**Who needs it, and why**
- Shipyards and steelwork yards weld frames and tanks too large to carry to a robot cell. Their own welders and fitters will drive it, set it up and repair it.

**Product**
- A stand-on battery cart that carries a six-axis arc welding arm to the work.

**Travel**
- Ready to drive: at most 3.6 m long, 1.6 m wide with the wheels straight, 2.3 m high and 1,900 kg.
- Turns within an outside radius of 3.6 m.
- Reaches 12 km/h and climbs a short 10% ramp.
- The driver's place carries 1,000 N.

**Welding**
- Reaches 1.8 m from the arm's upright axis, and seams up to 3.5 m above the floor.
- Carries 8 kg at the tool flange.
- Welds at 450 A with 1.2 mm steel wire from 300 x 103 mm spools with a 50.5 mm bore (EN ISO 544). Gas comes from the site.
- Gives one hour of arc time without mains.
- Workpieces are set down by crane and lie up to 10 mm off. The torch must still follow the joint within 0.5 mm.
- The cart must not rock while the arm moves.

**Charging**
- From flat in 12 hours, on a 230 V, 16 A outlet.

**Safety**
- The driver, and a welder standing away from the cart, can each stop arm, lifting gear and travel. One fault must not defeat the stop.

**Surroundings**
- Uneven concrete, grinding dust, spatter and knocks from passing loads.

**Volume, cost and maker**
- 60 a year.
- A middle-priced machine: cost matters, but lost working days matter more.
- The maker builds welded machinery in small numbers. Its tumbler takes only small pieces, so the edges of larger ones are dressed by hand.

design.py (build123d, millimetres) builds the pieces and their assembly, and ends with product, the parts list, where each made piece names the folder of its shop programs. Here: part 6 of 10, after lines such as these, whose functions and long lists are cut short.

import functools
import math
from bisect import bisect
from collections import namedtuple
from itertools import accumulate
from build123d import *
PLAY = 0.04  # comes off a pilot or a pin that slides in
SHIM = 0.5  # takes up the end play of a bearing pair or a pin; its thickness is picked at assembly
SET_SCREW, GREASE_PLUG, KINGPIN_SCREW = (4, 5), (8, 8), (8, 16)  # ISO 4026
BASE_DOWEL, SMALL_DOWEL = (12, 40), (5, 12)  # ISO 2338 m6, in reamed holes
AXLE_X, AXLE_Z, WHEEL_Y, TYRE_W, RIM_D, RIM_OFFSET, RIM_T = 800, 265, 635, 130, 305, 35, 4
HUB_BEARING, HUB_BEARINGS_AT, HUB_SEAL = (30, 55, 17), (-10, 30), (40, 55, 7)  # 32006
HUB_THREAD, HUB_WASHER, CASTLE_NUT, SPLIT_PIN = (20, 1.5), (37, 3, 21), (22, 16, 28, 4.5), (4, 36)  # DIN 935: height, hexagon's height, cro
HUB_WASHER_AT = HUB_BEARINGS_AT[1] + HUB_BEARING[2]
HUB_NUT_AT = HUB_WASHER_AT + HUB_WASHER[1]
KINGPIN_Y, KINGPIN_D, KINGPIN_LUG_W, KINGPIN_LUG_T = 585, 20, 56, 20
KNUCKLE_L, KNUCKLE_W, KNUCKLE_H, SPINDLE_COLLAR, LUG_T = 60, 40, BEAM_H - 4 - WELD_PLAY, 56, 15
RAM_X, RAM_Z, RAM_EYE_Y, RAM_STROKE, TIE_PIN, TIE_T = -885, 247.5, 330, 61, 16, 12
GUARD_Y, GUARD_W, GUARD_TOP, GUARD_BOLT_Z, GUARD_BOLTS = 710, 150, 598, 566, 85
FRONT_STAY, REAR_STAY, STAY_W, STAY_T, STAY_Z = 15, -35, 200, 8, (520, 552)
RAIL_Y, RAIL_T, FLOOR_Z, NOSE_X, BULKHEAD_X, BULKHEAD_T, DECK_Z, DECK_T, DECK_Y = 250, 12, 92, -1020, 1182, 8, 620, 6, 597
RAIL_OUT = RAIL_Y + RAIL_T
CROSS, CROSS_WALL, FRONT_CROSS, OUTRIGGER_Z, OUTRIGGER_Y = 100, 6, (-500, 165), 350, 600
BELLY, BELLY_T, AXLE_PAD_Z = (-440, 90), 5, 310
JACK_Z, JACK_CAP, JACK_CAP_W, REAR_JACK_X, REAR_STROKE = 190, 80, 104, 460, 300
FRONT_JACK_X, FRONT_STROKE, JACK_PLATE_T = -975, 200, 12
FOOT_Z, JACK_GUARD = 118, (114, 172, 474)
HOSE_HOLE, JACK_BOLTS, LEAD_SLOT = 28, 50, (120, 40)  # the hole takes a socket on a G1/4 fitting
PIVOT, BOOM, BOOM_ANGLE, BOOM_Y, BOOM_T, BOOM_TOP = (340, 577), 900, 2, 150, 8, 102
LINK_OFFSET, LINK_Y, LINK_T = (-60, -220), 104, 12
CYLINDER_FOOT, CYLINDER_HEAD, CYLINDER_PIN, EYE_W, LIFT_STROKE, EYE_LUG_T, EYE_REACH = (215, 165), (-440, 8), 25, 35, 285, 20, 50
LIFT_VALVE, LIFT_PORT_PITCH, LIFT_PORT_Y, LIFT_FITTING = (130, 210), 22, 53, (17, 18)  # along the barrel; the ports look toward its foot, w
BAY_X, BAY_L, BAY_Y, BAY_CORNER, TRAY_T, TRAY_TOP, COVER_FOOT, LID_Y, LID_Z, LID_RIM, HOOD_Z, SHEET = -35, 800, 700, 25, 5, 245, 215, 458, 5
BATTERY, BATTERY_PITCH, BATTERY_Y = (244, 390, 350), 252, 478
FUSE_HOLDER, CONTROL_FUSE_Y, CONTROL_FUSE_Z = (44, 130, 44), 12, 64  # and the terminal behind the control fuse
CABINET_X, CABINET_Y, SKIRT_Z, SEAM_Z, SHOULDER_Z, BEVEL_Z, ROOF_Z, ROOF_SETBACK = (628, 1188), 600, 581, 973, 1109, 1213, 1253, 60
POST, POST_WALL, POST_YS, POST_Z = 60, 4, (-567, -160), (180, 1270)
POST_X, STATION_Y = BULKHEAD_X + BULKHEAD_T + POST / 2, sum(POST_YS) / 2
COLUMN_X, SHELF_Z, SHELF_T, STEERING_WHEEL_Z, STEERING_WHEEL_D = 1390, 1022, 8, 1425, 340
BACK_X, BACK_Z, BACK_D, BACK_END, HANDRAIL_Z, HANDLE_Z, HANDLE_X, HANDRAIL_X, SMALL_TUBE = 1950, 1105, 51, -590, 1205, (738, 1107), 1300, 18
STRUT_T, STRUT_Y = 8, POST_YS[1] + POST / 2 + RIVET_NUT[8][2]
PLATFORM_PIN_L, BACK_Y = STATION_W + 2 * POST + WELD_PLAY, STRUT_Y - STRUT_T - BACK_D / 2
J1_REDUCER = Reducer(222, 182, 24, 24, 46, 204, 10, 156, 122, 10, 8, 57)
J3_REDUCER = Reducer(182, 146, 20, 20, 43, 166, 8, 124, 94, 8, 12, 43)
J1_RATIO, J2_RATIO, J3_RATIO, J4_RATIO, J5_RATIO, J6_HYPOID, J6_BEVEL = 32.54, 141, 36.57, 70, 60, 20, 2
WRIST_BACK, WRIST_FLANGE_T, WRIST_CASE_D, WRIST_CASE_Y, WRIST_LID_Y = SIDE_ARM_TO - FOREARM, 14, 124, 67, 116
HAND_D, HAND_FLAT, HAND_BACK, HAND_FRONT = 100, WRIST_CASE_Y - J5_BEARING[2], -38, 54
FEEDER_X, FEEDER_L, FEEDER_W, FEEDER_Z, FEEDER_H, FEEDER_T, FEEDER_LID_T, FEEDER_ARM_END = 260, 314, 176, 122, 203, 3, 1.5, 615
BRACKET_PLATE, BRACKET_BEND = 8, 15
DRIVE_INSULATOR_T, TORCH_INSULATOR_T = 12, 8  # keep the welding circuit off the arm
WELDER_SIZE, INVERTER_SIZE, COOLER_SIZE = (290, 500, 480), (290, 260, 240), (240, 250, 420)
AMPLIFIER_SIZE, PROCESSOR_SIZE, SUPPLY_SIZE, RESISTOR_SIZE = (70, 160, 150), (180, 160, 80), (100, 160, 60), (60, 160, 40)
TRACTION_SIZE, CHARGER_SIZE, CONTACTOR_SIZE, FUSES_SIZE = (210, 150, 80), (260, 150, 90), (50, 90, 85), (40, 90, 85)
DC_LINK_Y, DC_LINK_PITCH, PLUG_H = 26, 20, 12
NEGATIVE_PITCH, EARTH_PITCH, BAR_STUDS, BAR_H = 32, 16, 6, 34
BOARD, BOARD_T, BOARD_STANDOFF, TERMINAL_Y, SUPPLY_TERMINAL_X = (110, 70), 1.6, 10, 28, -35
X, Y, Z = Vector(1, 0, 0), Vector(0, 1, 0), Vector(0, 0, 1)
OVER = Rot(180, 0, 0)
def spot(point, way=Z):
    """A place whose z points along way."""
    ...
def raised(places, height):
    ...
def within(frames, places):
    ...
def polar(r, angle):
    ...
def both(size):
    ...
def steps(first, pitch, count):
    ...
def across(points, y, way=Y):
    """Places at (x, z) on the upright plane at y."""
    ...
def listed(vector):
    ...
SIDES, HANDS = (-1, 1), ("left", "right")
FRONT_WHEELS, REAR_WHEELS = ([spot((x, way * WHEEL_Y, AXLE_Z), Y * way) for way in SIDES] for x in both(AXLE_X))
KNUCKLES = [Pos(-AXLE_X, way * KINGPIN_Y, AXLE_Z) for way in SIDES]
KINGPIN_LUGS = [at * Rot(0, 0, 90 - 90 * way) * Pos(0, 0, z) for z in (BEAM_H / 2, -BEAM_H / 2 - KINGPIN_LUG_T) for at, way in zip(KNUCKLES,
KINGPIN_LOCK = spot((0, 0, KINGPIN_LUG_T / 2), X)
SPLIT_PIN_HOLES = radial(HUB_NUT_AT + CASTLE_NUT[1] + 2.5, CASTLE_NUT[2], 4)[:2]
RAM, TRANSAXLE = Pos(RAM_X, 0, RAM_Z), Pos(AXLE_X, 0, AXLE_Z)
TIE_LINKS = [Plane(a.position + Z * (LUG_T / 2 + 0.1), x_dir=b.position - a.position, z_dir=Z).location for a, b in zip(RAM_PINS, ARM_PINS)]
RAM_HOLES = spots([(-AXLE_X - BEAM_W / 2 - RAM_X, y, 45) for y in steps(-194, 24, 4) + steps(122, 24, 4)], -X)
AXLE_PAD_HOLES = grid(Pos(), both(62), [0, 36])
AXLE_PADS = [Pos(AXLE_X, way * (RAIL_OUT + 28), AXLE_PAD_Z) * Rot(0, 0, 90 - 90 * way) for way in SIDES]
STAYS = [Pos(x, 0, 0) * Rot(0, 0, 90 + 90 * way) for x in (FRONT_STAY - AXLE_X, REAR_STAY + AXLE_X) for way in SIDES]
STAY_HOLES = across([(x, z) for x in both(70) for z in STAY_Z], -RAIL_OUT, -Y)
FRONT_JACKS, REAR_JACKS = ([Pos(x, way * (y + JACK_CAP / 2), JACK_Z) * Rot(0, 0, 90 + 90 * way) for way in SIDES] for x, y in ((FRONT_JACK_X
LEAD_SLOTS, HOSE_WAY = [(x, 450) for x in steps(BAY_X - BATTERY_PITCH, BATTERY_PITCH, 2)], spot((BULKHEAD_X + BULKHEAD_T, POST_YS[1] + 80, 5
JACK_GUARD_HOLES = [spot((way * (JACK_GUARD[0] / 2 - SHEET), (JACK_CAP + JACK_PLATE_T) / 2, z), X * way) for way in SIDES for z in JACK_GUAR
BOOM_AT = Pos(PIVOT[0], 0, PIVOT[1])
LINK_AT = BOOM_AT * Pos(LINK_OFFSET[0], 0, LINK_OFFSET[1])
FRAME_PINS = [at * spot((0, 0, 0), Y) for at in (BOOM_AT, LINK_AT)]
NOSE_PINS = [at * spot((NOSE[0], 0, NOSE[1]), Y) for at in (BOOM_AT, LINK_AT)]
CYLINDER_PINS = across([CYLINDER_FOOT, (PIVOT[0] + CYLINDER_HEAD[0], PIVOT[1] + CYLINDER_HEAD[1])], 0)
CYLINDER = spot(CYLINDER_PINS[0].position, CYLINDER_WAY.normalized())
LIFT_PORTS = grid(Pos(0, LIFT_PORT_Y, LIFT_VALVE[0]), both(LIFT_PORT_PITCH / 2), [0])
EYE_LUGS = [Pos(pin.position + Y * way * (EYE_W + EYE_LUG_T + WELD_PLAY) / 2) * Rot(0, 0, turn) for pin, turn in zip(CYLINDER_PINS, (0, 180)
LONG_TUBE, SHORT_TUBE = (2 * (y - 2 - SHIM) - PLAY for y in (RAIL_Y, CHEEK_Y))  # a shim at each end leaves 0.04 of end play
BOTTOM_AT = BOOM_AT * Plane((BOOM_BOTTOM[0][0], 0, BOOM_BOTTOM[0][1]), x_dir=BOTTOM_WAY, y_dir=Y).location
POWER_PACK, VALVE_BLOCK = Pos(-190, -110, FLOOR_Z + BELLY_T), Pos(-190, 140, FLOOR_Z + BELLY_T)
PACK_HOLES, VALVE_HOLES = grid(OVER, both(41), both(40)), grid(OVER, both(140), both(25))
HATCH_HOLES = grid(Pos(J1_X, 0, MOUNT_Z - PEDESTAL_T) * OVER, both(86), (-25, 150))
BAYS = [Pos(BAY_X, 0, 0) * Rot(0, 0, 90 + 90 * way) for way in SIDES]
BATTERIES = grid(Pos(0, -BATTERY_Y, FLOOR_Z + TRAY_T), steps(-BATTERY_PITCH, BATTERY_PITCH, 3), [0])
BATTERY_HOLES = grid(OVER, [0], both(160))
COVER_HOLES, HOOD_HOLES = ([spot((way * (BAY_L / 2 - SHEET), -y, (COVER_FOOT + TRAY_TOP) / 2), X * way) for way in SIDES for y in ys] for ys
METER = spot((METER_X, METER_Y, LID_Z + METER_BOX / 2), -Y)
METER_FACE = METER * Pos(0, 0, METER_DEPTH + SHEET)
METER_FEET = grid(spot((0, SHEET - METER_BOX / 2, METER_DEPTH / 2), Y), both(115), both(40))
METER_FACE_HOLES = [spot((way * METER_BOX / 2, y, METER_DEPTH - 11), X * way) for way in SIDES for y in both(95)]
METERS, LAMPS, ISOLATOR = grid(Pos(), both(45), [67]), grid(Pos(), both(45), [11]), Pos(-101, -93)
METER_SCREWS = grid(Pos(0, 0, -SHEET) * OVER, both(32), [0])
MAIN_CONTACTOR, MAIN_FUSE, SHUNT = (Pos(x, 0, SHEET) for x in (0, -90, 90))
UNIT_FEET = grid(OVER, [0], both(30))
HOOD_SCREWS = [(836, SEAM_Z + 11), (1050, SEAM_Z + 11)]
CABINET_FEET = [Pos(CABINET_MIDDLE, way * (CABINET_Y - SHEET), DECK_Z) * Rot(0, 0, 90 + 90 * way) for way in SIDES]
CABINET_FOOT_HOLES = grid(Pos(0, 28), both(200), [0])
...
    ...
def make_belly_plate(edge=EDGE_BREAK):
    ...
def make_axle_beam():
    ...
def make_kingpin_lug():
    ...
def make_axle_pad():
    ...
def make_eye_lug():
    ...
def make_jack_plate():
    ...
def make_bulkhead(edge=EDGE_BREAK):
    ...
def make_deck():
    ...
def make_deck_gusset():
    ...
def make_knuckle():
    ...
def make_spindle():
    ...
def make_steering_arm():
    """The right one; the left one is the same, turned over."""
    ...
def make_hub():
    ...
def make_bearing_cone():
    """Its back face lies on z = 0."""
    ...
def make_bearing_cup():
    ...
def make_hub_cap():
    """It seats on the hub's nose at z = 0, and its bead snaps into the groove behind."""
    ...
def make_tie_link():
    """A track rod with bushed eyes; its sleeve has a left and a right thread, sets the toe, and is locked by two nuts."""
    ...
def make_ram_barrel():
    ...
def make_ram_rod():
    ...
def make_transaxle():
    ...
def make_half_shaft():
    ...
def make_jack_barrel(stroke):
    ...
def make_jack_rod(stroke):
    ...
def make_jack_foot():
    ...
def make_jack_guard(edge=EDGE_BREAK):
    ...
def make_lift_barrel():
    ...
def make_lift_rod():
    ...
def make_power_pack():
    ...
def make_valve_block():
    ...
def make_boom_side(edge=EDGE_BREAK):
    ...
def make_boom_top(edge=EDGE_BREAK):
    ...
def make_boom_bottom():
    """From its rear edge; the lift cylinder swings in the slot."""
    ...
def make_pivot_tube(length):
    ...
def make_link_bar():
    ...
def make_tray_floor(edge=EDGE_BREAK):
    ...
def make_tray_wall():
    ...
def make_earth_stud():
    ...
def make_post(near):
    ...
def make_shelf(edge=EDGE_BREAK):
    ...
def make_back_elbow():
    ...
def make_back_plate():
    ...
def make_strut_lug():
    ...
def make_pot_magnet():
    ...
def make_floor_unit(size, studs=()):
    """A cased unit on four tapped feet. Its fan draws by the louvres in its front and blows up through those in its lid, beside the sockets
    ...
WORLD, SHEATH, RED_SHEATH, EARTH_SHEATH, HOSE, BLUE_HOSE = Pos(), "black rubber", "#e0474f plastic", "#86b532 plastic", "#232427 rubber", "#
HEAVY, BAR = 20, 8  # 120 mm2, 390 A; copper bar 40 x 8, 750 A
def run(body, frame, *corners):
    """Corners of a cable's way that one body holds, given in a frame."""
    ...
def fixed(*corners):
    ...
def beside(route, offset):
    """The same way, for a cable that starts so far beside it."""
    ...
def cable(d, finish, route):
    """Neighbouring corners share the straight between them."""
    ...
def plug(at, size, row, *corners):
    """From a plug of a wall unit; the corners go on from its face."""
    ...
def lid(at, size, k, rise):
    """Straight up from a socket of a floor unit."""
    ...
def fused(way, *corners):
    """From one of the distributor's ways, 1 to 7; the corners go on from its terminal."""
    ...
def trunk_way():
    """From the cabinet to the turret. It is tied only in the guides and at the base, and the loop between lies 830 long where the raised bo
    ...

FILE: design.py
def power_cables():
    pole = lambda bay, k, way: (BAYS[bay] * BATTERIES[k] * Pos(45 * way, 150, BATTERY[2] + 3)).position
    stud = lambda at, y, z=40: (METER * at * Pos(0, y, z)).position
    box = lambda *corners: run("frame", METER, *corners)
    sheath, rail = {1: RED_SHEATH, -1: SHEATH}, lambda z: [(-160, -232, z), (900, -232, z)]
    minus = lambda k, reach: run("frame", NEGATIVE_BAR * bar_studs(NEGATIVE_PITCH)[k], (0, 0, 0), (0, 0, reach))
    face = lambda at, size, x, y, reach: run("frame", at * Pos(x, y, size[2]), (0, 0, reach), (0, 0, 0))
    inverter = lambda k: run("frame", INVERTER * INVERTER_STUDS[k], (0, 0, 14))
    cells = lambda bay, *xs: run("frame", BAYS[bay] * BATTERIES[1], *((x, 105, BATTERY[2] - 17) for x in xs))
    jumpers = [cable(HEAVY, sheath[way], fixed(a := pole(bay, k, way), a + Vector(50 - 100 * bay, 26 * way), (b := pole(bay, k + 1, way)) + Vector(100 * bay - 50, 26 * way), b)) for bay in (0, 1) for k in (0, 1) for way in SIDES]
    link = lambda k, pole, *corners: run("frame", AMPLIFIERS[k] * DC_LINK_TERMINALS[pole] * Pos(0, 0, PLUG_H), (0, 0, 0), *corners)
    control_fuse = lambda *corners: run("frame", METER * MAIN_FUSE * Pos(0, CONTROL_FUSE_Y, CONTROL_FUSE_Z), *corners)
    crossing = [(-70, 262, 450), (-70, 186, 450), (70, 186, 300), (70, 186, 112), (70, -186, 112), (70, -186, 300), (-35, -182, 450), (-35, -255, 450)]  # under the lift cylinder
    phases = plug(TRACTION, TRACTION_SIZE, -1, (0, 0, 85)) + fixed((998, 138, 710), (998, 138, 525), (860, 80, 525), (785, 80, 525))
    return [
        *jumpers,
        # Each bay has a plus lead of its own to the main fuse, and a minus lead of its own to the negative bar
        cable(HEAVY, RED_SHEATH, fixed(pole(0, 0, 1), (-235, -400, 464), (-223, -587, 466)) + box((-13, -98, 37)) + fixed(stud(MAIN_FUSE, -54, 28))),
        cable(HEAVY, RED_SHEATH, fixed(pole(1, 1, 1), *crossing, (-35, -310, 472), (-60, -400, 472), (-223, -480, 472), (-223, -613, 466)) + box((-13, -98, 63)) + fixed(stud(MAIN_FUSE, -54, 48))),
        cable(HEAVY, SHEATH, fixed(pole(0, 0, -1), (-332, -222, 450), (-160, -222, 440), (560, -232, 440), (960, -232, 440), (1032, -146, 540), (1032, -146, 672)) + minus(3, 1)[:1]),
        cable(HEAVY, SHEATH, fixed(pole(1, 1, -1), (-26, 214, 450), (70, 222, 450), (500, 226, 450), (620, 226, 538), (900, 226, 538), (1035, 145, 538), (1035, 145, 672), (1035, -50, 672)) + minus(0, 1)[:1]),
        cable(BAR, RED_SHEATH, fixed(stud(MAIN_FUSE, 54), stud(MAIN_CONTACTOR, 64))),
        cable(BAR, RED_SHEATH, fixed(stud(MAIN_CONTACTOR, -64)) + box((52, -64, 42), (52, 54, 42)) + fixed(stud(SHUNT, 54))),
        cable(HEAVY, RED_SHEATH, fixed(stud(SHUNT, -54, 28)) + box((13, -98, 37), (13, -222, 37)) + fixed((-205, -500, 468), (-285, -420, 472), (-285, -340, 472), (-285, -295, 450), (-285, -216, 450), (-212, -222, 456), *rail(461), (990, -135, 530), (990, -130, 730))
              + plug(CONTACTORS[1], CONTACTOR_SIZE, -1)),
        cable(HEAVY, RED_SHEATH, fixed(stud(SHUNT, -54, 48)) + box((13, -98, 63), (13, -200, 63)) + fixed((-230, -530, 490), (-270, -480, 472), (-310, -420, 472), (-310, -335, 472), (-310, -280, 450), (-310, -200, 450), (-230, -205, 470), *rail(482), (1000, -172, 530), (1000, -172, 630), (1000, -186, 730))
              + plug(CONTACTORS[2], CONTACTOR_SIZE, -1)),
        cable(BAR, RED_SHEATH, run("frame", PANEL, (60, 730, 101), (262, 730, 101))),  # joins the three contactors and the fuse block
        cable(BAR, RED_SHEATH, plug(CONTACTORS[2], CONTACTOR_SIZE, 1) + inverter(1)),
        cable(BAR, SHEATH, minus(5, 1)[:1] + inverter(0)),
        cable(16, SHEATH, plug(CONTACTORS[0], CONTACTOR_SIZE, 1, (0, 0, 60), (-460, 20, 60)) + plug(TRACTION, TRACTION_SIZE, 1)),  # 70 mm2
        cable(16, SHEATH, minus(1, 75) + fixed((1035, 0, 700)) + face(TRACTION, TRACTION_SIZE, 60, -50, 60)),
        *(cable(14, SHEATH, beside(phases, (0, *polar(8.2, turn)))) for turn in steps(90, 120, 3)),  # a lead of 50 mm2 for each phase
        cable(6, SHEATH, plug(TRACTION, TRACTION_SIZE, 0, (0, 0, 68)) + fixed((1015, 114, 760), (1015, 114, 560), (860, 30, 525), (785, 30, 525))),  # parking brake and speed sensor
        cable(10, SHEATH, plug(CONTACTORS[1], CONTACTOR_SIZE, 1, (0, 0, 65)) + fixed((1013, -114, 660), (1013, -114, 480), (940, -232, 420), (560, -232, 420), (200, -215, 420), (110, -135, 295), (-35, -130, 288))),  # pump, through its start relay
        cable(10, SHEATH, minus(4, 116) + fixed((1025, -178, 635), (1025, -178, 480), (960, -221, 423), (560, -221, 423), (200, -196, 420), (110, -95, 295), (-35, -90, 288))),  # its return
        cable(10, SHEATH, minus(2, 100) + face(CHARGER, CHARGER_SIZE, 80, -30, 44)),
        cable(8, SHEATH, minus(2, 85) + face(SUPPLY, SUPPLY_SIZE, -32, -50, 70)),
        cable(16, SHEATH, lid(INVERTER, INVERTER_SIZE, 3, 360) + fixed((910, 365, 1230)) + lid(WELDER, WELDER_SIZE, 3, 1)[:1]),  # 4 x 6 mm2
        cable(12, SHEATH, lid(INVERTER, INVERTER_SIZE, 2, 115) + fixed((1007, 10, 985), (1007, 500, 985))),  # 4 x 2.5 mm2, along the six amplifiers
        cable(6, SHEATH, plug(PROCESSOR, PROCESSOR_SIZE, -1, (0, 0, 73)) + fixed((1010, 500, 932))),  # their bus
        *(cable(9, SHEATH, link(k, 1, (0, 0, 35)) + link(k + 1, 0, (0, 0, 35))[::-1]) for k in range(5)),  # their DC link, 2 x 4 mm2
        cable(8, SHEATH, plug(RESISTOR, RESISTOR_SIZE, 1, (0, 0, 70), (-240, 130, 155)) + link(5, 1, (0, 0, 45))[::-1]),  # and its resistor, on the chopper of the nearest
        cable(10, SHEATH, plug(CHARGER, CHARGER_SIZE, 0, (0, 0, 40)) + plug(FUSE_BLOCK, FUSES_SIZE, 0, (0, 0, 45))[::-1]),
        cable(8, SHEATH, plug(FUSE_BLOCK, FUSES_SIZE, 1, (0, 0, 35)) + plug(SUPPLY, SUPPLY_SIZE, -1, (0, 0, 60))[::-1]),
        cable(11, SHEATH, plug(SUPPLY, SUPPLY_SIZE, 0, (0, 0, 55)) + run("frame", DISTRIBUTOR * FEED_TERMINAL, (0, 0, 77), (0, 0, PLUG_H))),  # 2 x 6 mm2
        cable(9, SHEATH, run("frame", MAINS_INLET, (0, 0, -26), (0, 0, -65)) + run("frame", MAINS_BREAKER, (0, 6, -65), (0, 6, 0))),
        cable(9, SHEATH, run("frame", MAINS_BREAKER, (0, -6, 0), (0, -6, -45), (0, -90, -45)) + fixed((1033, 500, 850)) + plug(CHARGER, CHARGER_SIZE, 1, (0, 0, 40), (-70, 40, 40))[::-1]),
        cable(4, SHEATH, fixed(pole(0, 0, -1), (-310, -400, 458), (-240, -600, 456)) + box((-30, -110, 50), (-50, -70, 70), (-50, 40, 56), (-30, 67, 62), (-30, 67, 88))),  # return of meters, lamps and coil
        cable(4, SHEATH, control_fuse((0, 0, 0), (0, 0, 26)) + box((-101, -83, 92))),  # from the control fuse to the main switch
        cable(4, SHEATH, control_fuse((0, 4, -4), (0, 28, -4)) + box((-60, 67, 62), (-60, 67, 88))),  # and to the voltmeter
        cable(4, SHEATH, box((-60, 67, 88), (-60, 67, 68), (-51, 11, 68), (-51, 11, 88))),  # both poles go on to the red lamp, which shows that the batteries are on
        cable(4, SHEATH, box((60, 67, 88), (60, 67, 64), (90, 54, 46))),  # ammeter
        # The coil has its feed from the main switch and its return by the red lamp; the green lamp lies across it
        *(cable(4, SHEATH, box((x, y, z), (x, y, z - 18), (math.copysign(32, x), y / 4, 62))) for x, y, z in ((-45, 11, 88), (45, 11, 88), (-101, -93, 82))),
        # The main switch's second pole turns the six batteries on, so that with it off their poles are dead
        cable(4, SHEATH, box((-101, -93, 82), (-101, -110, 66), (0, -115, 80), (0, -236, 80)) + fixed((-180, -560, 453), (-180, -420, 453), (-180, -395, 453), (-180, -376, 453)) + cells(0, -120)),
        *(cable(4, SHEATH, cells(bay, *both(BATTERY_PITCH))) for bay in (0, 1)),
        cable(4, SHEATH, cells(1, 0) + fixed((-35, 345, 436)) + beside(fixed(*crossing), (13, 0, 0)) + fixed((-35, -345, 436)) + cells(0, 0)),
    ]

def control_cables():
    module = lambda at, row, rise: plug(at, FUSES_SIZE, row, (0, 0, rise))
    board = lambda at, x, y, reach: run("frame", at, (x, y + math.copysign(reach, y), 7), (x, y, 7))
    outlet = lambda y: fixed((1262, STATION_Y + y, 915), (1215, STATION_Y + y, 920), (1120, STATION_Y + y, 920))
    right_rail = lambda x, z: fixed((x, 182, 860), (x, 182, 605), (x, 182, 560 + z), (900, 243, 560 + z), (620, 243, 560 + z), (540, 243, 420 + z), (-170, 243, 420 + z))
    return [
        cable(6, SHEATH, fused(1, (0, 0, 60)) + plug(PROCESSOR, PROCESSOR_SIZE, 1, (0, 0, 30))[::-1]),
        cable(6, SHEATH, fused(3, (0, 0, 60)) + fixed((1010, -380, 1110)) + lid(COOLER, COOLER_SIZE, 1, 60)[::-1]),
        cable(4, SHEATH, fused(4, (0, 0, 35)) + fixed((1060, -450, 1170)) + run("frame", BEACON, (0, 0, -83), (0, 0, -16))),
        cable(4, SHEATH, fused(5, (0, 0, 90)) + fixed((975, -258, 985), (680, -258, 985), (670, -430, 985), (670, -430, 912))),  # fan
        cable(5, SHEATH, fused(6, (0, 0, 75)) + module(RECEIVER, -1, 40)[::-1]),
        cable(5, SHEATH, fused(7, (0, 0, 30)) + fixed((1090, -425, 960)) + board(STOP_BOARD, SUPPLY_TERMINAL_X, 33, 35)),
        cable(5, SHEATH, plug(PROCESSOR, PROCESSOR_SIZE, 0, (0, 0, 52)) + module(RECEIVER, -1, 47)[::-1]),  # the remote's keys
        cable(6, SHEATH, plug(PROCESSOR, PROCESSOR_SIZE, 0, (0, 0, 60), (400, -24, 10)) + board(BRAKE_BOARD, 10, -33, 26)),
        cable(8, SHEATH, board(BRAKE_BOARD, 0, 33, 26)[::-1] + fixed((1100, -470, 1085), (1019, -300, 1150), (1019, 75, 1150), (1019, 500, 1150), (1019, 510, 1048))),  # the six brakes join their motors' leads
        # Stop chain: both channels run through the button and the receiver's contacts; the board's three outputs feed brakes, torque enable and coils
        cable(6, SHEATH, run("frame", DRIVER_STOP, (0, 0, -62), (0, 0, -107)) + outlet(-10) + fixed((1045, -390, 920)) + module(RECEIVER, 1, 33)[::-1]),
        cable(6, SHEATH, module(RECEIVER, 0, 22) + fixed((1056, -490, 950)) + board(STOP_BOARD, 10, 33, 37)),
        cable(5, SHEATH, board(STOP_BOARD, 10, -33, 20)[::-1] + run("frame", STOP_BOARD, (10, -53, 50), (-35, 82, 50)) + board(BRAKE_BOARD, SUPPLY_TERMINAL_X, -33, 20)),
        cable(5, SHEATH, board(STOP_BOARD, 0, -33, 20)[::-1] + fixed((1100, -470, 827), (1060, -440, 870), (1000, 0, 900), (1010, 75, 942), (1010, 500, 942))),
        cable(5, SHEATH, board(STOP_BOARD, -10, -33, 30)[::-1] + fixed((1055, -480, 810)) + module(INTERLOCK, 1, 23)[::-1]),
        *(cable(4, SHEATH, module(INTERLOCK, -1, 16 + 5 * k) + fixed((1062 - 5 * k, -300, 750)) + plug(at, CONTACTOR_SIZE, 0, (0, 0, 16 + 5 * k))[::-1]) for k, at in enumerate(CONTACTORS[::-1])),
        # Inputs of the interlock: mode, driver, platform, mains plug, the processor's release, and the home switches of jacks and lift
        cable(6, SHEATH, run("frame", MODE_SWITCH, (0, 0, -56), (0, 0, -107)) + outlet(0) + fixed((1035, -380, 920)) + module(INTERLOCK, 0, 43)[::-1]),
        *(cable(4, SHEATH, run("frame", at, (0, 0, -45), (0, 0, -70)) + run("frame", PEDAL_WAY, (3, y, -60), (3, y, 40), (-60, y, 60)) + module(INTERLOCK, 0, 20)[::-1])
          for at, y in ((PRESENCE_SENSOR, -2.5), (PLATFORM_SWITCH, 2.5))),
        cable(6, SHEATH, plug(PROCESSOR, PROCESSOR_SIZE, -1, (0, 0, 95)) + fixed((988, -400, 830)) + module(INTERLOCK, 1, 65)[::-1]),  # arm stowed and pump running; back come drive mode and weld mode
        cable(4, SHEATH, plug(CHARGER, CHARGER_SIZE, -1, (0, 0, 20)) + fixed((1053, -280, 700)) + module(INTERLOCK, 0, 30)[::-1]),
        cable(6, SHEATH, module(INTERLOCK, 0, 56) + fixed((1022, -300, 860)) + right_rail(1022, 9) + fixed((-226, 243, 260), (-226, 225, 200))),
        *(cable(4, SHEATH, beside(route, (0, 0, 8))) for route in jack_lines()),
        # The lead of the lift's transducer and home switch loops round by the cylinder's foot, as its hoses do
        cable(5, SHEATH, run("cylinder", CYLINDER, (0, 68, 170), (0, 92, 170), (0, 92, 35)) + fixed((215, 232, 205), (20, 240, 230), (-208, 243, 270), (-208, 225, 200))),
        cable(8, SHEATH, plug(PROCESSOR, PROCESSOR_SIZE, -1, (0, 0, 51)) + right_rail(1032, 0) + fixed((-216, 243, 260), (-216, 225, 200))),  # valves, transducer and pump relay
        cable(4, SHEATH, run("frame", VALVE_BLOCK, (130, -85, 93), (130, -110, 93)) + run("frame", POWER_PACK, (110, 60, 185), (110, 22, 185))),
        cable(6, SHEATH, run("frame", DRIVE_SWITCH, (0, 0, -56), (0, 0, -107)) + outlet(10) + fixed((1060, -300, 865), (1060, 400, 865)) + plug(TRACTION, TRACTION_SIZE, 1, (0, 0, 23))[::-1]),
        cable(6, SHEATH, run("frame", PEDAL, (0, 28, 40), (0, 28, 72), (0, -18, 72), (-114, -18, 72)) + run("frame", PEDAL_WAY, (-16, -60, -80), (-16, 0, -80), (-2, 0, -40), (-2, 0, 4), (-2, 0, 28)) + fixed((1118, 380, 648), (1070, 460, 648))
              + run("frame", TRACTION, (-60, -50, 105), (-60, -50, 80))),
        cable(6, SHEATH, plug(PROCESSOR, PROCESSOR_SIZE, 1, (0, 0, 50), (0, 130, 50)) + lid(WELDER, WELDER_SIZE, 1, 58)[::-1]),
    ]


def earth_leads():
    """From the earth bar to frame, cabinet, hood, inverter, mains inlet and boom, and from the boom to the pedestal; the welder's earth is a core of its supply lead."""
    bar = lambda k, reach: run("frame", EARTH_BAR * bar_studs(EARTH_PITCH)[k], (0, 0, 0), (0, 0, reach))
    lug = lambda k, *corners, body="frame": run(body, EARTH_STUDS[k] * Pos(0, 0, 4), *corners)
    return [cable(6, EARTH_SHEATH, route) for route in (
        bar(2, 110) + lug(0, (-60, 0, 0), (-7, 0, 0)), bar(4, 130) + lug(1, (-79, 0, 4), (-7, 0, 0)), bar(5, 145) + fixed((996, -560, 960)) + lug(2, (-60, 0, 0), (-7, 0, 0)),
        bar(0, 125) + fixed((1016, -225, 715), (945, -225, 715)), bar(1, 40) + fixed((1101, -380, 628), (1101, 500, 628)) + run("frame", MAINS_INLET, (12, 0, -80), (12, 0, -26)),
        bar(3, 165) + fixed((976, -257, 690), (976, -257, 883), (780, -215, 883), (700, -100, 883)) + beside(trunk_way(), (27, 0, 0))[2:6] + lug(3, (70, -50, 4), (7, 0, 0), body="boom"),
        lug(3, (-7, 0, 0), (-160, 0, 0), (-220, 190, 0), body="boom") + lug(4, (162, 240, 0), (92, 0, 0), (7, 0, 0), body="pedestal"))]


def jack_port(jack, z, reach):
    return run("frame", jack, (0, JACK_CAP / 2, z), (0, JACK_CAP / 2 + reach - 40, z), (0, JACK_CAP / 2 + reach, z))


def valve_port(way, y, z, reach):
    return run("frame", VALVE_BLOCK, (way * (160 + reach), y, z), (way * 160, y, z))


def jack_lines():
    """From each jack's upper port to the valve block; the lead of its home switch is tied along the hose."""
    high, low = jack_height(REAR_STROKE) - 20, jack_height(FRONT_STROKE) - 20
    across_boom = [fixed(*((REAR_JACK_X + 18, y, JACK_Z + high) for y in (-160, 180))), []]  # the left one passes behind the boom's tail
    return [*(jack_port(jack, high, reach) + aside + fixed((395, bay, 440), (395, y + 20, 275), (70, y, 275)) + valve_port(1, y - 140, 52, 42)
              for jack, reach, aside, bay, y in zip(REAR_JACKS, (390, 402), across_boom, (180, 210), (140, 164))),
            *(jack_port(jack, low, 110) + fixed((-770, 150 * way, 380), (-690, 150 * way, 290), (-560, y, 290), (-390, y, 290)) + valve_port(-1, y - 140, 52, 40) for jack, way, y in zip(FRONT_JACKS, SIDES, (116, 164)))]


def hoses():
    steering = fixed((1275, -280, 965), (1275, -80, 965), (1275, -80, 540), (1205, -80, 540), (1100, -80, 540), (960, -40, 575), (620, -40, 575), (500, -190, 505), (125, -190, 505), (-60, -190, 548))
    unit = lambda y, z, x, up: fixed((1336, STATION_Y + y, SHELF_Z - SHELF_T + z), (1275 + x, STATION_Y + y, SHELF_Z - SHELF_T + z)) + beside(steering, (x, 0, up))
    return [
        *(cable(13, HOSE, fixed((x, -45, 130), (x, 100, 130))) for x in (-215, -165)),
        *(cable(10, HOSE, unit(y, -32, x, 7) + fixed((-190 + 3 * x, -190 + x, 500), (-190 + 3 * x, -130, 340), (-190 + 3 * x, -130, 267))) for y, x in ((-21, -7), (21, 7))),
        *(cable(10, HOSE, unit(y, -74, x, -7) + fixed((-400, -190 + x, 470), (-440, -190 + x, 270), (-540, end, 270), (-700, end, 270), (-750, end, 350), (RAM_X, end, 350), (RAM_X, end, RAM_Z + 48))) for y, x, end in ((-21, -7, -95), (21, 7, 95))),
        *(cable(10, HOSE, jack_port(jack, 20, reach) + fixed((400, y, 245), (100, y, 245)) + valve_port(1, y - 140, 25, 55)) for jack, reach, y in zip(REAR_JACKS, (752, 448), (140, 164))),
        *(cable(10, HOSE, route) for route in jack_lines()),
        *(cable(10, HOSE, jack_port(jack, 20, 90) + fixed((-900, 150 * way, 195), (-640, 150 * way, 195), (-580, y, 240), (-420, y, 240)) + valve_port(-1, y - 140, 25, 70)) for jack, way, y in zip(FRONT_JACKS, SIDES, (116, 164))),
        # The lift's hoses run down the barrel and turn in a loop by its foot pin, so that its swing of 32 degrees only opens the loop
        *(cable(10, HOSE, run("cylinder", CYLINDER * port, (0, 0, -LIFT_FITTING[1]), (0, 0, -down)) + fixed((x, 205, z), (50, 116, z + 4)) + valve_port(1, -24, row, reach))
          for port, down, x, z, row, reach in zip(LIFT_PORTS, (112, 135), (200, 226), (176, 158), (52, 25), (35, 45))),
    ]


# ---- Places of the screws and dowels that several assemblies share

BOLTS_8X16 = [
    PLATFORM_MAGNET * Pos(0, 0, -BULKHEAD_T) * OVER,  # 1: magnet
    *[at * hole for at, size in FLOOR_UNITS for hole in raised(floor_holes(size), DECK_T)],  # 2 to 13: floor unit
    *raised(within(VALVE_BLOCK, VALVE_HOLES), BELLY_T),  # 14 to 17: valve block
    *raised(within(within(BAYS, BATTERIES), BATTERY_HOLES), TRAY_T),  # 18 to 29: battery
    across(STRUT_ENDS, STRUT_Y + STRUT_T)[1],  # 30: strut lug
    *raised(within(STAYS, STAY_HOLES), STAY_T),  # 31 to 46: mudguard stay
]
BOLTS_8X30 = [
    *raised(within(PEDAL, PEDAL_BRACKET_HOLES), 5),  # 1 to 2: pedal bracket
    across(STRUT_ENDS, STRUT_Y + STRUT_T)[0],  # 3: strut post
]
BOLTS_10X25 = [
    *raised(within(FRONT_JACKS, jack_holes(FRONT_STROKE)) + within(REAR_JACKS, jack_holes(REAR_STROKE)), JACK_PLATE_T),  # 1 to 16: jack
    *raised(within(POWER_PACK, PACK_HOLES), BELLY_T),  # 17 to 20: power pack
]
CAP_SCREWS_4X16 = [
    *raised(within(MAINS_INLET, MAINS_HOLES), 6),  # 1 to 4: mains inlet
    *raised(within(J1_GEAR, gear_holes(J1_REDUCER)), 8), *raised(within(J3_GEAR, gear_holes(J3_REDUCER)), 8),  # 5 to 16: centre gear
    *servo_places("flange screws", 5, 6),  # 17 to 24: wrist servo
]
CAP_SCREWS_4X25 = [
    *servo_places("tie screws", 1, 2),  # 1 to 8: large servo tie
    *raised(within(HAND, J5_INNER_HOLES), WRIST_CASE_Y + 3 - HAND_FLAT),  # 9 to 16: J5 wheel
    *raised(within(TOOL, FLANGE_HOLES), TORCH_INSULATOR_T + 9.5),  # 17 to 22: torch
]
CAP_SCREWS_5X10 = [
    *raised([at * hole for at, size in WALL_UNITS for hole in wall_holes(size)] + BAR_HOLES, 3),  # 1 to 46: wall unit
    *within(PANEL, PANEL_HOLES),  # 47 to 50: mounting panel
]
CAP_SCREWS_5X14 = [
    *raised(within(ARM, J2_COVER_HOLES), 5), *raised(within(ELBOW, J4_COVER_HOLES), 5), *raised(within(ELBOW, J3_COVER_HOLES), 5),  # 1 to 9: motor cover
    *raised(within(ARM, BASE_COVER_HOLES), 5),  # 10 to 13: base cover
    *raised(within(ARM, BATTERY_BOX_HOLES), 3),  # 14 to 15: battery box
]
CAP_SCREWS_8X20 = [
    *raised(within(RAM, RAM_HOLES), 12),  # 1 to 8: steering cylinder
    *ends([PLATFORM * spot((0, 0, 0), -Y)], PLATFORM_PIN_L + 16),  # 9 to 10: pin cap
    *servo_place(1, "flange screws"),  # 11 to 14: large servo
    *raised(within(ARM, NECK_PAD_HOLES), BRACKET_PLATE), *raised(within(ELBOW, FEEDER_ARM_HOLES), BRACKET_PLATE),  # 15 to 20: bracket
]
CAP_SCREWS_3X6 = [
    *within(within(METER_FACE, METERS), METER_SCREWS),  # 1 to 4: meter
    *raised(within([STOP_BOARD, BRAKE_BOARD], BOARD_HOLES), BOARD_T),  # 5 to 12: board
]
BUTTON_SCREWS_5X8 = [
    *raised(HATCH_HOLES, SHEET),  # 1 to 4: hatch
    *raised(within(BAYS, HOOD_HOLES), SHEET), *raised(within(BAYS, COVER_HOLES), SHEET),  # 5 to 20: bay
    *[at for way in SIDES for at in across(HOOD_SCREWS, way * CABINET_Y, Y * way)],  # 21 to 24: hood
]
BUTTON_SCREWS_5X10 = [
    *raised(within(REAR_JACKS, JACK_GUARD_HOLES), SHEET),  # 1 to 8: jack guard
    *raised(within(within(METER, [MAIN_CONTACTOR, MAIN_FUSE, SHUNT]), UNIT_FEET), SHEET),  # 9 to 14: switchgear
    *raised(within(FEEDER, FEEDER_FLOOR_HOLES), FEEDER_T),  # 15 to 22: feeder
]
BUTTON_SCREWS_5X12 = [
    *raised(within(CABINET_FAN, FAN_HOLES), SHEET + 2),  # 1 to 4: fan
    *raised(within(MAINS_BREAKER, wall_holes(FUSES_SIZE)), 3),  # 5 to 6: mains breaker
    *[LOWER_LINK * at * CLIP_HOLE * Pos(0, 0, 2) for at in HARNESS_CLIPS],  # 7 to 8: harness clip
    *raised(within(FEEDER, WIRE_DRIVE_HOLES), 5),  # 9 to 12: wire drive
]
BUTTON_SCREWS_6X12 = [
    *raised(within(METER, [at * OVER for at in METER_FEET]), 2 * SHEET),  # 1 to 4: meter case
    *raised(within(BACK_PLATE, PAD_HOLES), 5),  # 5 to 8: back pad
    *raised(within(PEDAL, PEDAL_HOLES), 5),  # 9 to 10: pedal
    *raised(within(GUIDES, GUIDE_HOLES), SHEET),  # 11 to 14: cable guide
    *within(FEEDER, FEEDER_FEET),  # 15 to 18: feeder foot
    *raised(within(CABINET_FEET, CABINET_FOOT_HOLES), 5),  # 19 to 22: cabinet foot
]
PANEL_NUTS = [
    *raised(within(METER_FACE, LAMPS + [ISOLATOR]), -SHEET),  # 1 to 3: meter panel
    *raised([GAS_INLET, BEACON], -SHEET),  # 4 to 5: cabinet
    *raised([DRIVER_STOP, DRIVE_SWITCH, MODE_SWITCH], -SHELF_T),  # 6 to 8: steering shelf
    *raised([PRESENCE_SENSOR, PLATFORM_SWITCH], -BULKHEAD_T),  # 9 to 10: bulkhead
    ARM * WIRE_GUIDE * Pos(0, 0, -BRACKET_PLATE),  # 11: conduit holder
    FEEDER * SIGNAL_SOCKET * Pos(0, 0, -FEEDER_T),  # 12: signal socket
]
TAPPING_SCREWS = [
    *raised(within(METER, METER_FACE_HOLES), SHEET),  # 1 to 4: meter panel
    *[at * hole * OVER * Pos(0, 0, 2) for at in INTAKES[1:] for hole in FAN_HOLES],  # 5 to 16: filter
]
SMALL_DOWELS = [
    *raised(within(WRIST, WRIST_DOWELS), -SMALL_DOWEL[1] / 2),  # 1 to 2: wrist
    *raised(within(TOOL, [FLANGE_DOWEL, TORCH_DOWEL * Pos(0, 0, TORCH_INSULATOR_T)]), -SMALL_DOWEL[1] / 2),  # 3 to 4: tool
]


# ---- Materials, finishes and bought units

S235, S355, DC01, C45, ALLOY, IRON = "mild steel S235", "structural steel S355", "steel DC01", "steel C45", "alloy steel 42CrMo4", "cast iron"
AL6061, AL5052, A356, ASA, PHENOLIC = "aluminium 6061-T6", "aluminium 5052-H32", "aluminium A356", "ASA", "phenolic laminate"
YELLOW, GREY, LIGHT_GREY, DARK_GREY, WRIST_GREY = "#eec61e paint", "#98a19e paint", "#c2c6c8 paint", "#33363c paint", "#44464b paint"
BLACK, RED, PLASTIC, RUBBER = "#1b1c1f paint", "#f0452f paint", "black plastic", "black rubber"
YELLOW_PLASTIC, DARK_PLASTIC = "#eec61e plastic", "#33363c plastic"
BRIGHT, BLACKENED, BRIGHT_AL, ANODISED, RED_ANODISED = "steel", "blackened steel", "aluminium", "black anodised aluminium", "red anodised aluminium"

TRANSAXLE_UNIT = "transaxle with AC motor 48 V 4.3 kW, gearbox 20:1, differential and spring parking brake"
FRONT_WHEEL, REAR_WHEEL = (f"wheel with pneumatic tyre 530 x 130 on a 12 inch steel rim, {holes}" for holes in ("4 x 100", "5 x 114.3"))
HUB_BEARING_UNIT = "tapered wheel bearing 30 x 55 x 17"
STEERING_CYLINDER = "through-rod hydraulic steering cylinder 55/32 x 122"
STEERING_UNIT = "hydrostatic steering unit, 50 cm3 a turn, with relief valve at 50 bar"
STEERING_COLUMN = "steering column 330 with bearings, for a hydrostatic unit"
PEDAL_UNIT = "drive pedal with Hall sensor, release switch and return spring"
FRONT_JACK, REAR_JACK = (f"tie-rod hydraulic cylinder 50/32 x {stroke} with pilot check valves and home switch, G1/4 ports, 120 bar" for stroke in (FRONT_STROKE, REAR_STROKE))
LIFT_CYLINDER = "hydraulic cylinder 63/35 x 285 with load-holding valve, position transducer and home switch, 120 bar"
VOLTMETER, AMMETER = "panel voltmeter 0 to 75 V", "panel ammeter 0 to 750 A, for a 75 mV shunt"
J1_STATOR = "wound stator of the frameless servo motor 115 x 25, 200 V, 4.3 N m, 13 peak, 4500 rpm"
J2_STATOR = "wound stator of the frameless servo motor 115 x 50, 200 V, 8.2 N m, 24 peak, 5000 rpm"
J3_STATOR = "wound stator of the frameless servo motor 85 x 23, 200 V, 2.4 N m, 7.2 peak, 5500 rpm"
WRIST_STATOR = "wound stator of the frameless servo motor 50 x 24, 200 V, 0.64 N m, 1.9 peak, 6000 rpm"
LARGE_BRAKE, J3_BRAKE, WRIST_BRAKE = (f"spring-applied holding brake 24 V, {torque} N m, with steel friction plate" for torque in (18, 6, 0.8))
ENCODER = "absolute multi-turn kit encoder, 23 bit, 5 V"
J1_GEARS = f"hollow cycloidal reducer 222 across, {J1_RATIO}:1, 490 N m, with angular contact main bearings for 1760 N m of tilt, 3520 in a stop"
J2_GEARS = f"cycloidal reducer 208 across, {J2_RATIO}:1, 1000 N m, with angular contact main bearings"
J3_GEARS = f"hollow cycloidal reducer 182 across, {J3_RATIO}:1, 340 N m, with angular contact main bearings"
J4_GEARS, J5_GEARS, J6_GEARS = (f"hypoid reducer set {ratio}:1, lapped" for ratio in (J4_RATIO, J5_RATIO, J6_HYPOID))
BEVEL_GEARS = f"spiral bevel reducer set {J6_BEVEL}:1, lapped"
J5_BEARING_UNIT = "sealed crossed roller bearing 55 x 120 x 15, eight holes on 65 and eight on 105"
THRUST_BEARING_UNIT = "double-row angular contact ball bearing 3003, 17 x 35 x 14"
WIRE_DRIVE = "wire drive for 1.2 mm wire, gear motor 24 V 90 W with encoder, Euro torch socket"
TORCH = "water-cooled robot MIG torch 500 A with shock sensor, 8-core sensor lead and 22 degree neck"


def made(folder, material, finish):
    return {"folder": folder, "material": material, "finish": finish}


def bought(name, finish=None, material=None, grams=None, **more):
    return {"bought": name, **({"finish": finish, "material": material, "grams": grams} if finish else {}), **more}


def copies(name, first, last):
    return [f"{name}-{k}" for k in range(first, last + 1)]


def joined(how, copy, *others):
    return [[copy, other, how] for other in others]


def fit(names, way=None, travel=0):
    return {"put": names, **({"from": listed(way), "travel": travel} if travel else {})}


def lead(names, moves):
    return {"put": names, "path": [listed(move) for move in moves]}


def joint(kind, name, on, moves, at, axis, span=None, **more):
    return {"name": name, "type": kind, "on": on, "moves": moves, "at": listed(at.position), "axis": listed(axis), **({"range": list(span)} if span else {}), **more}


def hinge(*words, **more):
    return joint("hinge", *words, **more)


def slide(*words, **more):
    return joint("slide", *words, **more)


def gearing(follows, drive, ratio, between, unit=True):
    return {"follows": follows, "drive": drive, "ratio": ratio, "between": between, **({"unit": True} if unit else {})}


def drive(name, by, rated, peak, speed, brake=True, **more):
    return {"joint": name, "by": by, "rated": rated, "peak": peak, "speed": speed, "brake": brake, **more}


if __name__ == "__main__":
    assembly = Compound(children=[
        *([Pos(0, -RAIL_Y - RAIL_T / 2), Pos(0, RAIL_Y + RAIL_T / 2)] * make_rail()),  # Frame rail
        *([Pos(x, 0, z) for x, z in (FRONT_CROSS, (CYLINDER_FOOT[0] + EYE_REACH + CROSS / 2, CYLINDER_FOOT[1]))] * make_box_section(CROSS, CROSS, CROSS_WALL, 2 * RAIL_Y)),  # Cross beam
        Pos(REAR_JACK_X, 0, OUTRIGGER_Z) * make_box_section(CROSS, CROSS, CROSS_WALL, 2 * OUTRIGGER_Y),  # Outrigger-1
        Pos() * make_belly_plate(),  # Belly plate-1
        Pos(NOSE_X, 0) * make_nose_plate(),  # Nose plate-1
        Pos(-AXLE_X, 0, AXLE_Z) * make_axle_beam(),  # Axle beam-1
        *(KINGPIN_LUGS * make_kingpin_lug()),  # Kingpin lug
        *(AXLE_PADS * make_axle_pad()),  # Axle pad
        *([*EYE_LUGS[:2], *EYE_LUGS[2:]] * make_eye_lug()),  # Eye lug
        *(REAR_JACKS * make_jack_plate()),  # Jack plate
        Pos(BULKHEAD_X, 0) * make_bulkhead(),  # Bulkhead-1
        Pos() * make_deck(),  # Deck-1
        *([Pos(BULKHEAD_X, way * (GUARD_Y - GUARD_W - 14), DECK_Z - DECK_T) for way in SIDES] * make_deck_gusset()),  # Deck gusset
        *(BAYS * make_tray_floor()),  # Tray floor
        *(BAYS * make_tray_wall()),  # Tray wall
        Pos(POST_X, POST_YS[0]) * make_post(True),  # Left post-1
        Pos(POST_X, POST_YS[1]) * make_post(False),  # Right post-1
        COLUMN * make_shelf(),  # Steering shelf-1
        Pos() * make_bent_tube(HANDLE_PATH, SMALL_TUBE, 2, 2 * SMALL_TUBE),  # Grab handle-1
        Pos() * make_bent_tube(BACK_PATH, BACK_D, 2.5, 2 * BACK_D),  # Back guard-1
        Pos() * make_bent_tube(HANDRAIL_PATH, SMALL_TUBE, 2, 2 * SMALL_TUBE),  # Hand rail-1
        Pos() * make_bent_tube(HOOP_PATH, SMALL_TUBE, 2, 2 * SMALL_TUBE),  # Back hoop-1
        Pos(BACK_PATH[-1]) * make_back_elbow(),  # Back elbow-1
        BACK_PLATE * make_back_plate(),  # Back plate-1
        Pos() * make_strut_lug(),  # Strut lug-1
        *(DECK_WAYS * make_grommet(100, 90, DECK_T)),  # Deck grommet
        PEDAL_WAY * make_grommet(20, 13, DECK_T),  # Pedal lead grommet-1
        *([at for way in SIDES for at in across(LEAD_SLOTS, way * RAIL_OUT, Y * way)] * make_slot_grommet(*LEAD_SLOT, RAIL_T)),  # Rail grommet
        HOSE_WAY * make_grommet(50, 42, BULKHEAD_T),  # Hose grommet-1
        PLATFORM_MAGNET * make_pot_magnet(),  # Platform magnet-1
        *(BOLTS_8X16 * make_bolt(8, 16)),  # Bolt 8x16
        *(EARTH_STUDS * make_earth_stud()),  # Earth stud
        *([EARTH_STUDS[0] * Pos(0, 0, 5), *within(METER, METER_FEET), *raised(EARTH_STUDS[1:], 5)] * make_lock_nut(6)),  # Lock nut 6
        WELDER * make_floor_unit(WELDER_SIZE),  # Welder-1
        INVERTER * make_floor_unit(INVERTER_SIZE, INVERTER_STUDS),  # Inverter-1
        COOLER * make_floor_unit(COOLER_SIZE),  # Torch cooler-1
        TRANSAXLE * make_transaxle(),  # Transaxle-1
        *(REAR_WHEELS * make_half_shaft()),  # Half shaft
        *([*raised(within(AXLE_PADS[0], AXLE_PAD_HOLES), RAIL_T), *raised(within(AXLE_PADS[1], AXLE_PAD_HOLES), RAIL_T)] * make_bolt(12, 35)),  # Axle bolt
        RAM * make_ram_barrel(),  # Steering cylinder-1
        RAM * make_ram_rod(),  # Steering rod-1
        *(CAP_SCREWS_8X20 * make_cap_screw(8, 20)),  # Cap screw 8x20
        *([KNUCKLES[0], KNUCKLES[1]] * make_knuckle()),  # Knuckle
        *([FRONT_WHEELS[0], FRONT_WHEELS[1]] * make_spindle()),  # Spindle
        *([KNUCKLES[0] * Pos(0, 0, RAM_Z - AXLE_Z) * OVER, KNUCKLES[1] * Pos(0, 0, RAM_Z - AXLE_Z)] * make_steering_arm()),  # Steering arm

        *([*ends(KNUCKLES[0:1], KNUCKLE_H), *ends(KNUCKLES[1:2], KNUCKLE_H)] * make_flanged_bush(KINGPIN_D, KINGPIN_D + 4, 20, 32)),  # Kingpin bush
        *([KNUCKLES[0], KNUCKLES[1]] * make_pin(KINGPIN_D, KINGPIN_GRIP)),  # Kingpin
        *(raised(within(KINGPIN_LUGS, [KINGPIN_LOCK]), (KINGPIN_D - PLAY) / 2 + KINGPIN_SCREW[1]) * make_set_screw(*KINGPIN_SCREW)),  # Kingpin screw
        *(ends(TIE_PINS, TIE_GRIP) * make_circlip(16)),  # Circlip 16
        *([*ends(KNUCKLES[0:1], KINGPIN_GRIP), *ends(KNUCKLES[1:2], KINGPIN_GRIP)] * make_circlip(20)),  # Circlip 20
        *([*ends(CYLINDER_PINS[:1], EYE_GRIP), *ends(CYLINDER_PINS[1:], EYE_GRIP)] * make_circlip(25)),  # Circlip 25
        *([FRONT_WHEELS[0], FRONT_WHEELS[1]] * make_hub()),  # Wheel hub
        *([FRONT_WHEELS[0] * Pos(0, 0, HUB_BEARINGS_AT[0]), FRONT_WHEELS[0] * Pos(0, 0, HUB_BEARINGS_AT[1] + HUB_BEARING[2]) * OVER, FRONT_WHEELS[1] * Pos(0, 0, HUB_BEARINGS_AT[0]), FRONT_WHEELS[1] * Pos(0, 0, HUB_BEARINGS_AT[1] + HUB_BEARING[2]) * OVER] * make_bearing_cone()),  # Hub bearing cone
        *([FRONT_WHEELS[0] * Pos(0, 0, HUB_BEARINGS_AT[0]), FRONT_WHEELS[0] * Pos(0, 0, HUB_BEARINGS_AT[1] + HUB_BEARING[2]) * OVER, FRONT_WHEELS[1] * Pos(0, 0, HUB_BEARINGS_AT[0]), FRONT_WHEELS[1] * Pos(0, 0, HUB_BEARINGS_AT[1] + HUB_BEARING[2]) * OVER] * make_bearing_cup()),  # Hub bearing cup
        *([FRONT_WHEELS[0] * Pos(0, 0, HUB_BEARINGS_AT[0] - 8), FRONT_WHEELS[1] * Pos(0, 0, HUB_BEARINGS_AT[0] - 8)] * make_lip_seal(*HUB_SEAL)),  # Hub seal
        *(raised(FRONT_WHEELS, HUB_WASHER_AT) * make_round(*HUB_WASHER)),  # Hub washer
        *(raised(FRONT_WHEELS, HUB_NUT_AT) * make_castle_nut()),  # Hub nut
        *(within(FRONT_WHEELS, SPLIT_PIN_HOLES[:1]) * make_split_pin()),  # Split pin
        *([FRONT_WHEELS[0] * Pos(0, 0, HUB_BEARINGS_AT[1] + HUB_BEARING[2] + 7), FRONT_WHEELS[1] * Pos(0, 0, HUB_BEARINGS_AT[1] + HUB_BEARING[2] + 7)] * make_hub_cap()),  # Hub cap
        *(TIE_LINKS * make_tie_link()),  # Tie link
        *(TIE_PINS * make_pin(TIE_PIN, TIE_GRIP)),  # Tie pin
        *(ends(TIE_PINS, TIE_GRIP - 2 * SHIM) * make_round(22, SHIM, 16)),  # Pin shim 16
        *([*ends(CYLINDER_PINS[:1], EYE_GRIP - 2 * SHIM), *ends(CYLINDER_PINS[1:], EYE_GRIP - 2 * SHIM)] * make_round(35, SHIM, 25)),  # Pin shim 25
        *([*raised(FRONT_JACKS, FOOT_Z - JACK_Z), *raised(REAR_JACKS, FOOT_Z - JACK_Z)] * make_jack_foot()),  # Jack foot
        *(REAR_JACKS * make_jack_guard()),  # Jack guard
        *(FRONT_JACKS * make_jack_barrel(FRONT_STROKE)),  # Front jack
        *(FRONT_JACKS * make_jack_rod(FRONT_STROKE)),  # Front jack rod
        *(BOLTS_10X25 * make_bolt(10, 25)),  # Bolt 10x25
        *([*within(FRONT_JACKS, [Pos(0, 0, FOOT_Z - JACK_Z + 12) * OVER]), *within(REAR_JACKS, [Pos(0, 0, FOOT_Z - JACK_Z + 12) * OVER])] * make_cap_screw(10, 35)),  # Jack foot screw
        *(REAR_JACKS * make_jack_barrel(REAR_STROKE)),  # Rear jack
        *(REAR_JACKS * make_jack_rod(REAR_STROKE)),  # Rear jack rod
        *(BUTTON_SCREWS_5X10 * make_button_screw(5, 10)),  # Button screw 5x10
        POWER_PACK * make_power_pack(),  # Power pack-1
        VALVE_BLOCK * make_valve_block(),  # Valve block-1
        CYLINDER * make_lift_barrel(),  # Lift cylinder-1
        CYLINDER * make_lift_rod(),  # Lift rod-1
        *([CYLINDER_PINS[0], CYLINDER_PINS[1]] * make_pin(CYLINDER_PIN, EYE_GRIP)),  # Cylinder pin
        *([FRAME_PINS[1], FRAME_PINS[0]] * make_pivot_tube(LONG_TUBE)),  # Pivot tube
        *([NOSE_PINS[1], NOSE_PINS[0]] * make_pivot_tube(SHORT_TUBE)),  # Nose tube
        *([LINK_AT * Pos(0, -LINK_Y - LINK_T / 2), LINK_AT * Pos(0, LINK_Y + LINK_T / 2)] * make_link_bar()),  # Link bar
        *([BOOM_AT * Pos(0, -(BOOM_Y + BOOM_T / 2)), BOOM_AT * Pos(0, BOOM_Y + BOOM_T / 2)] * make_boom_side()),  # Boom side
        BOOM_AT * make_boom_top(),  # Boom top-1
        BOTTOM_AT * make_boom_bottom(),  # Boom bottom-1
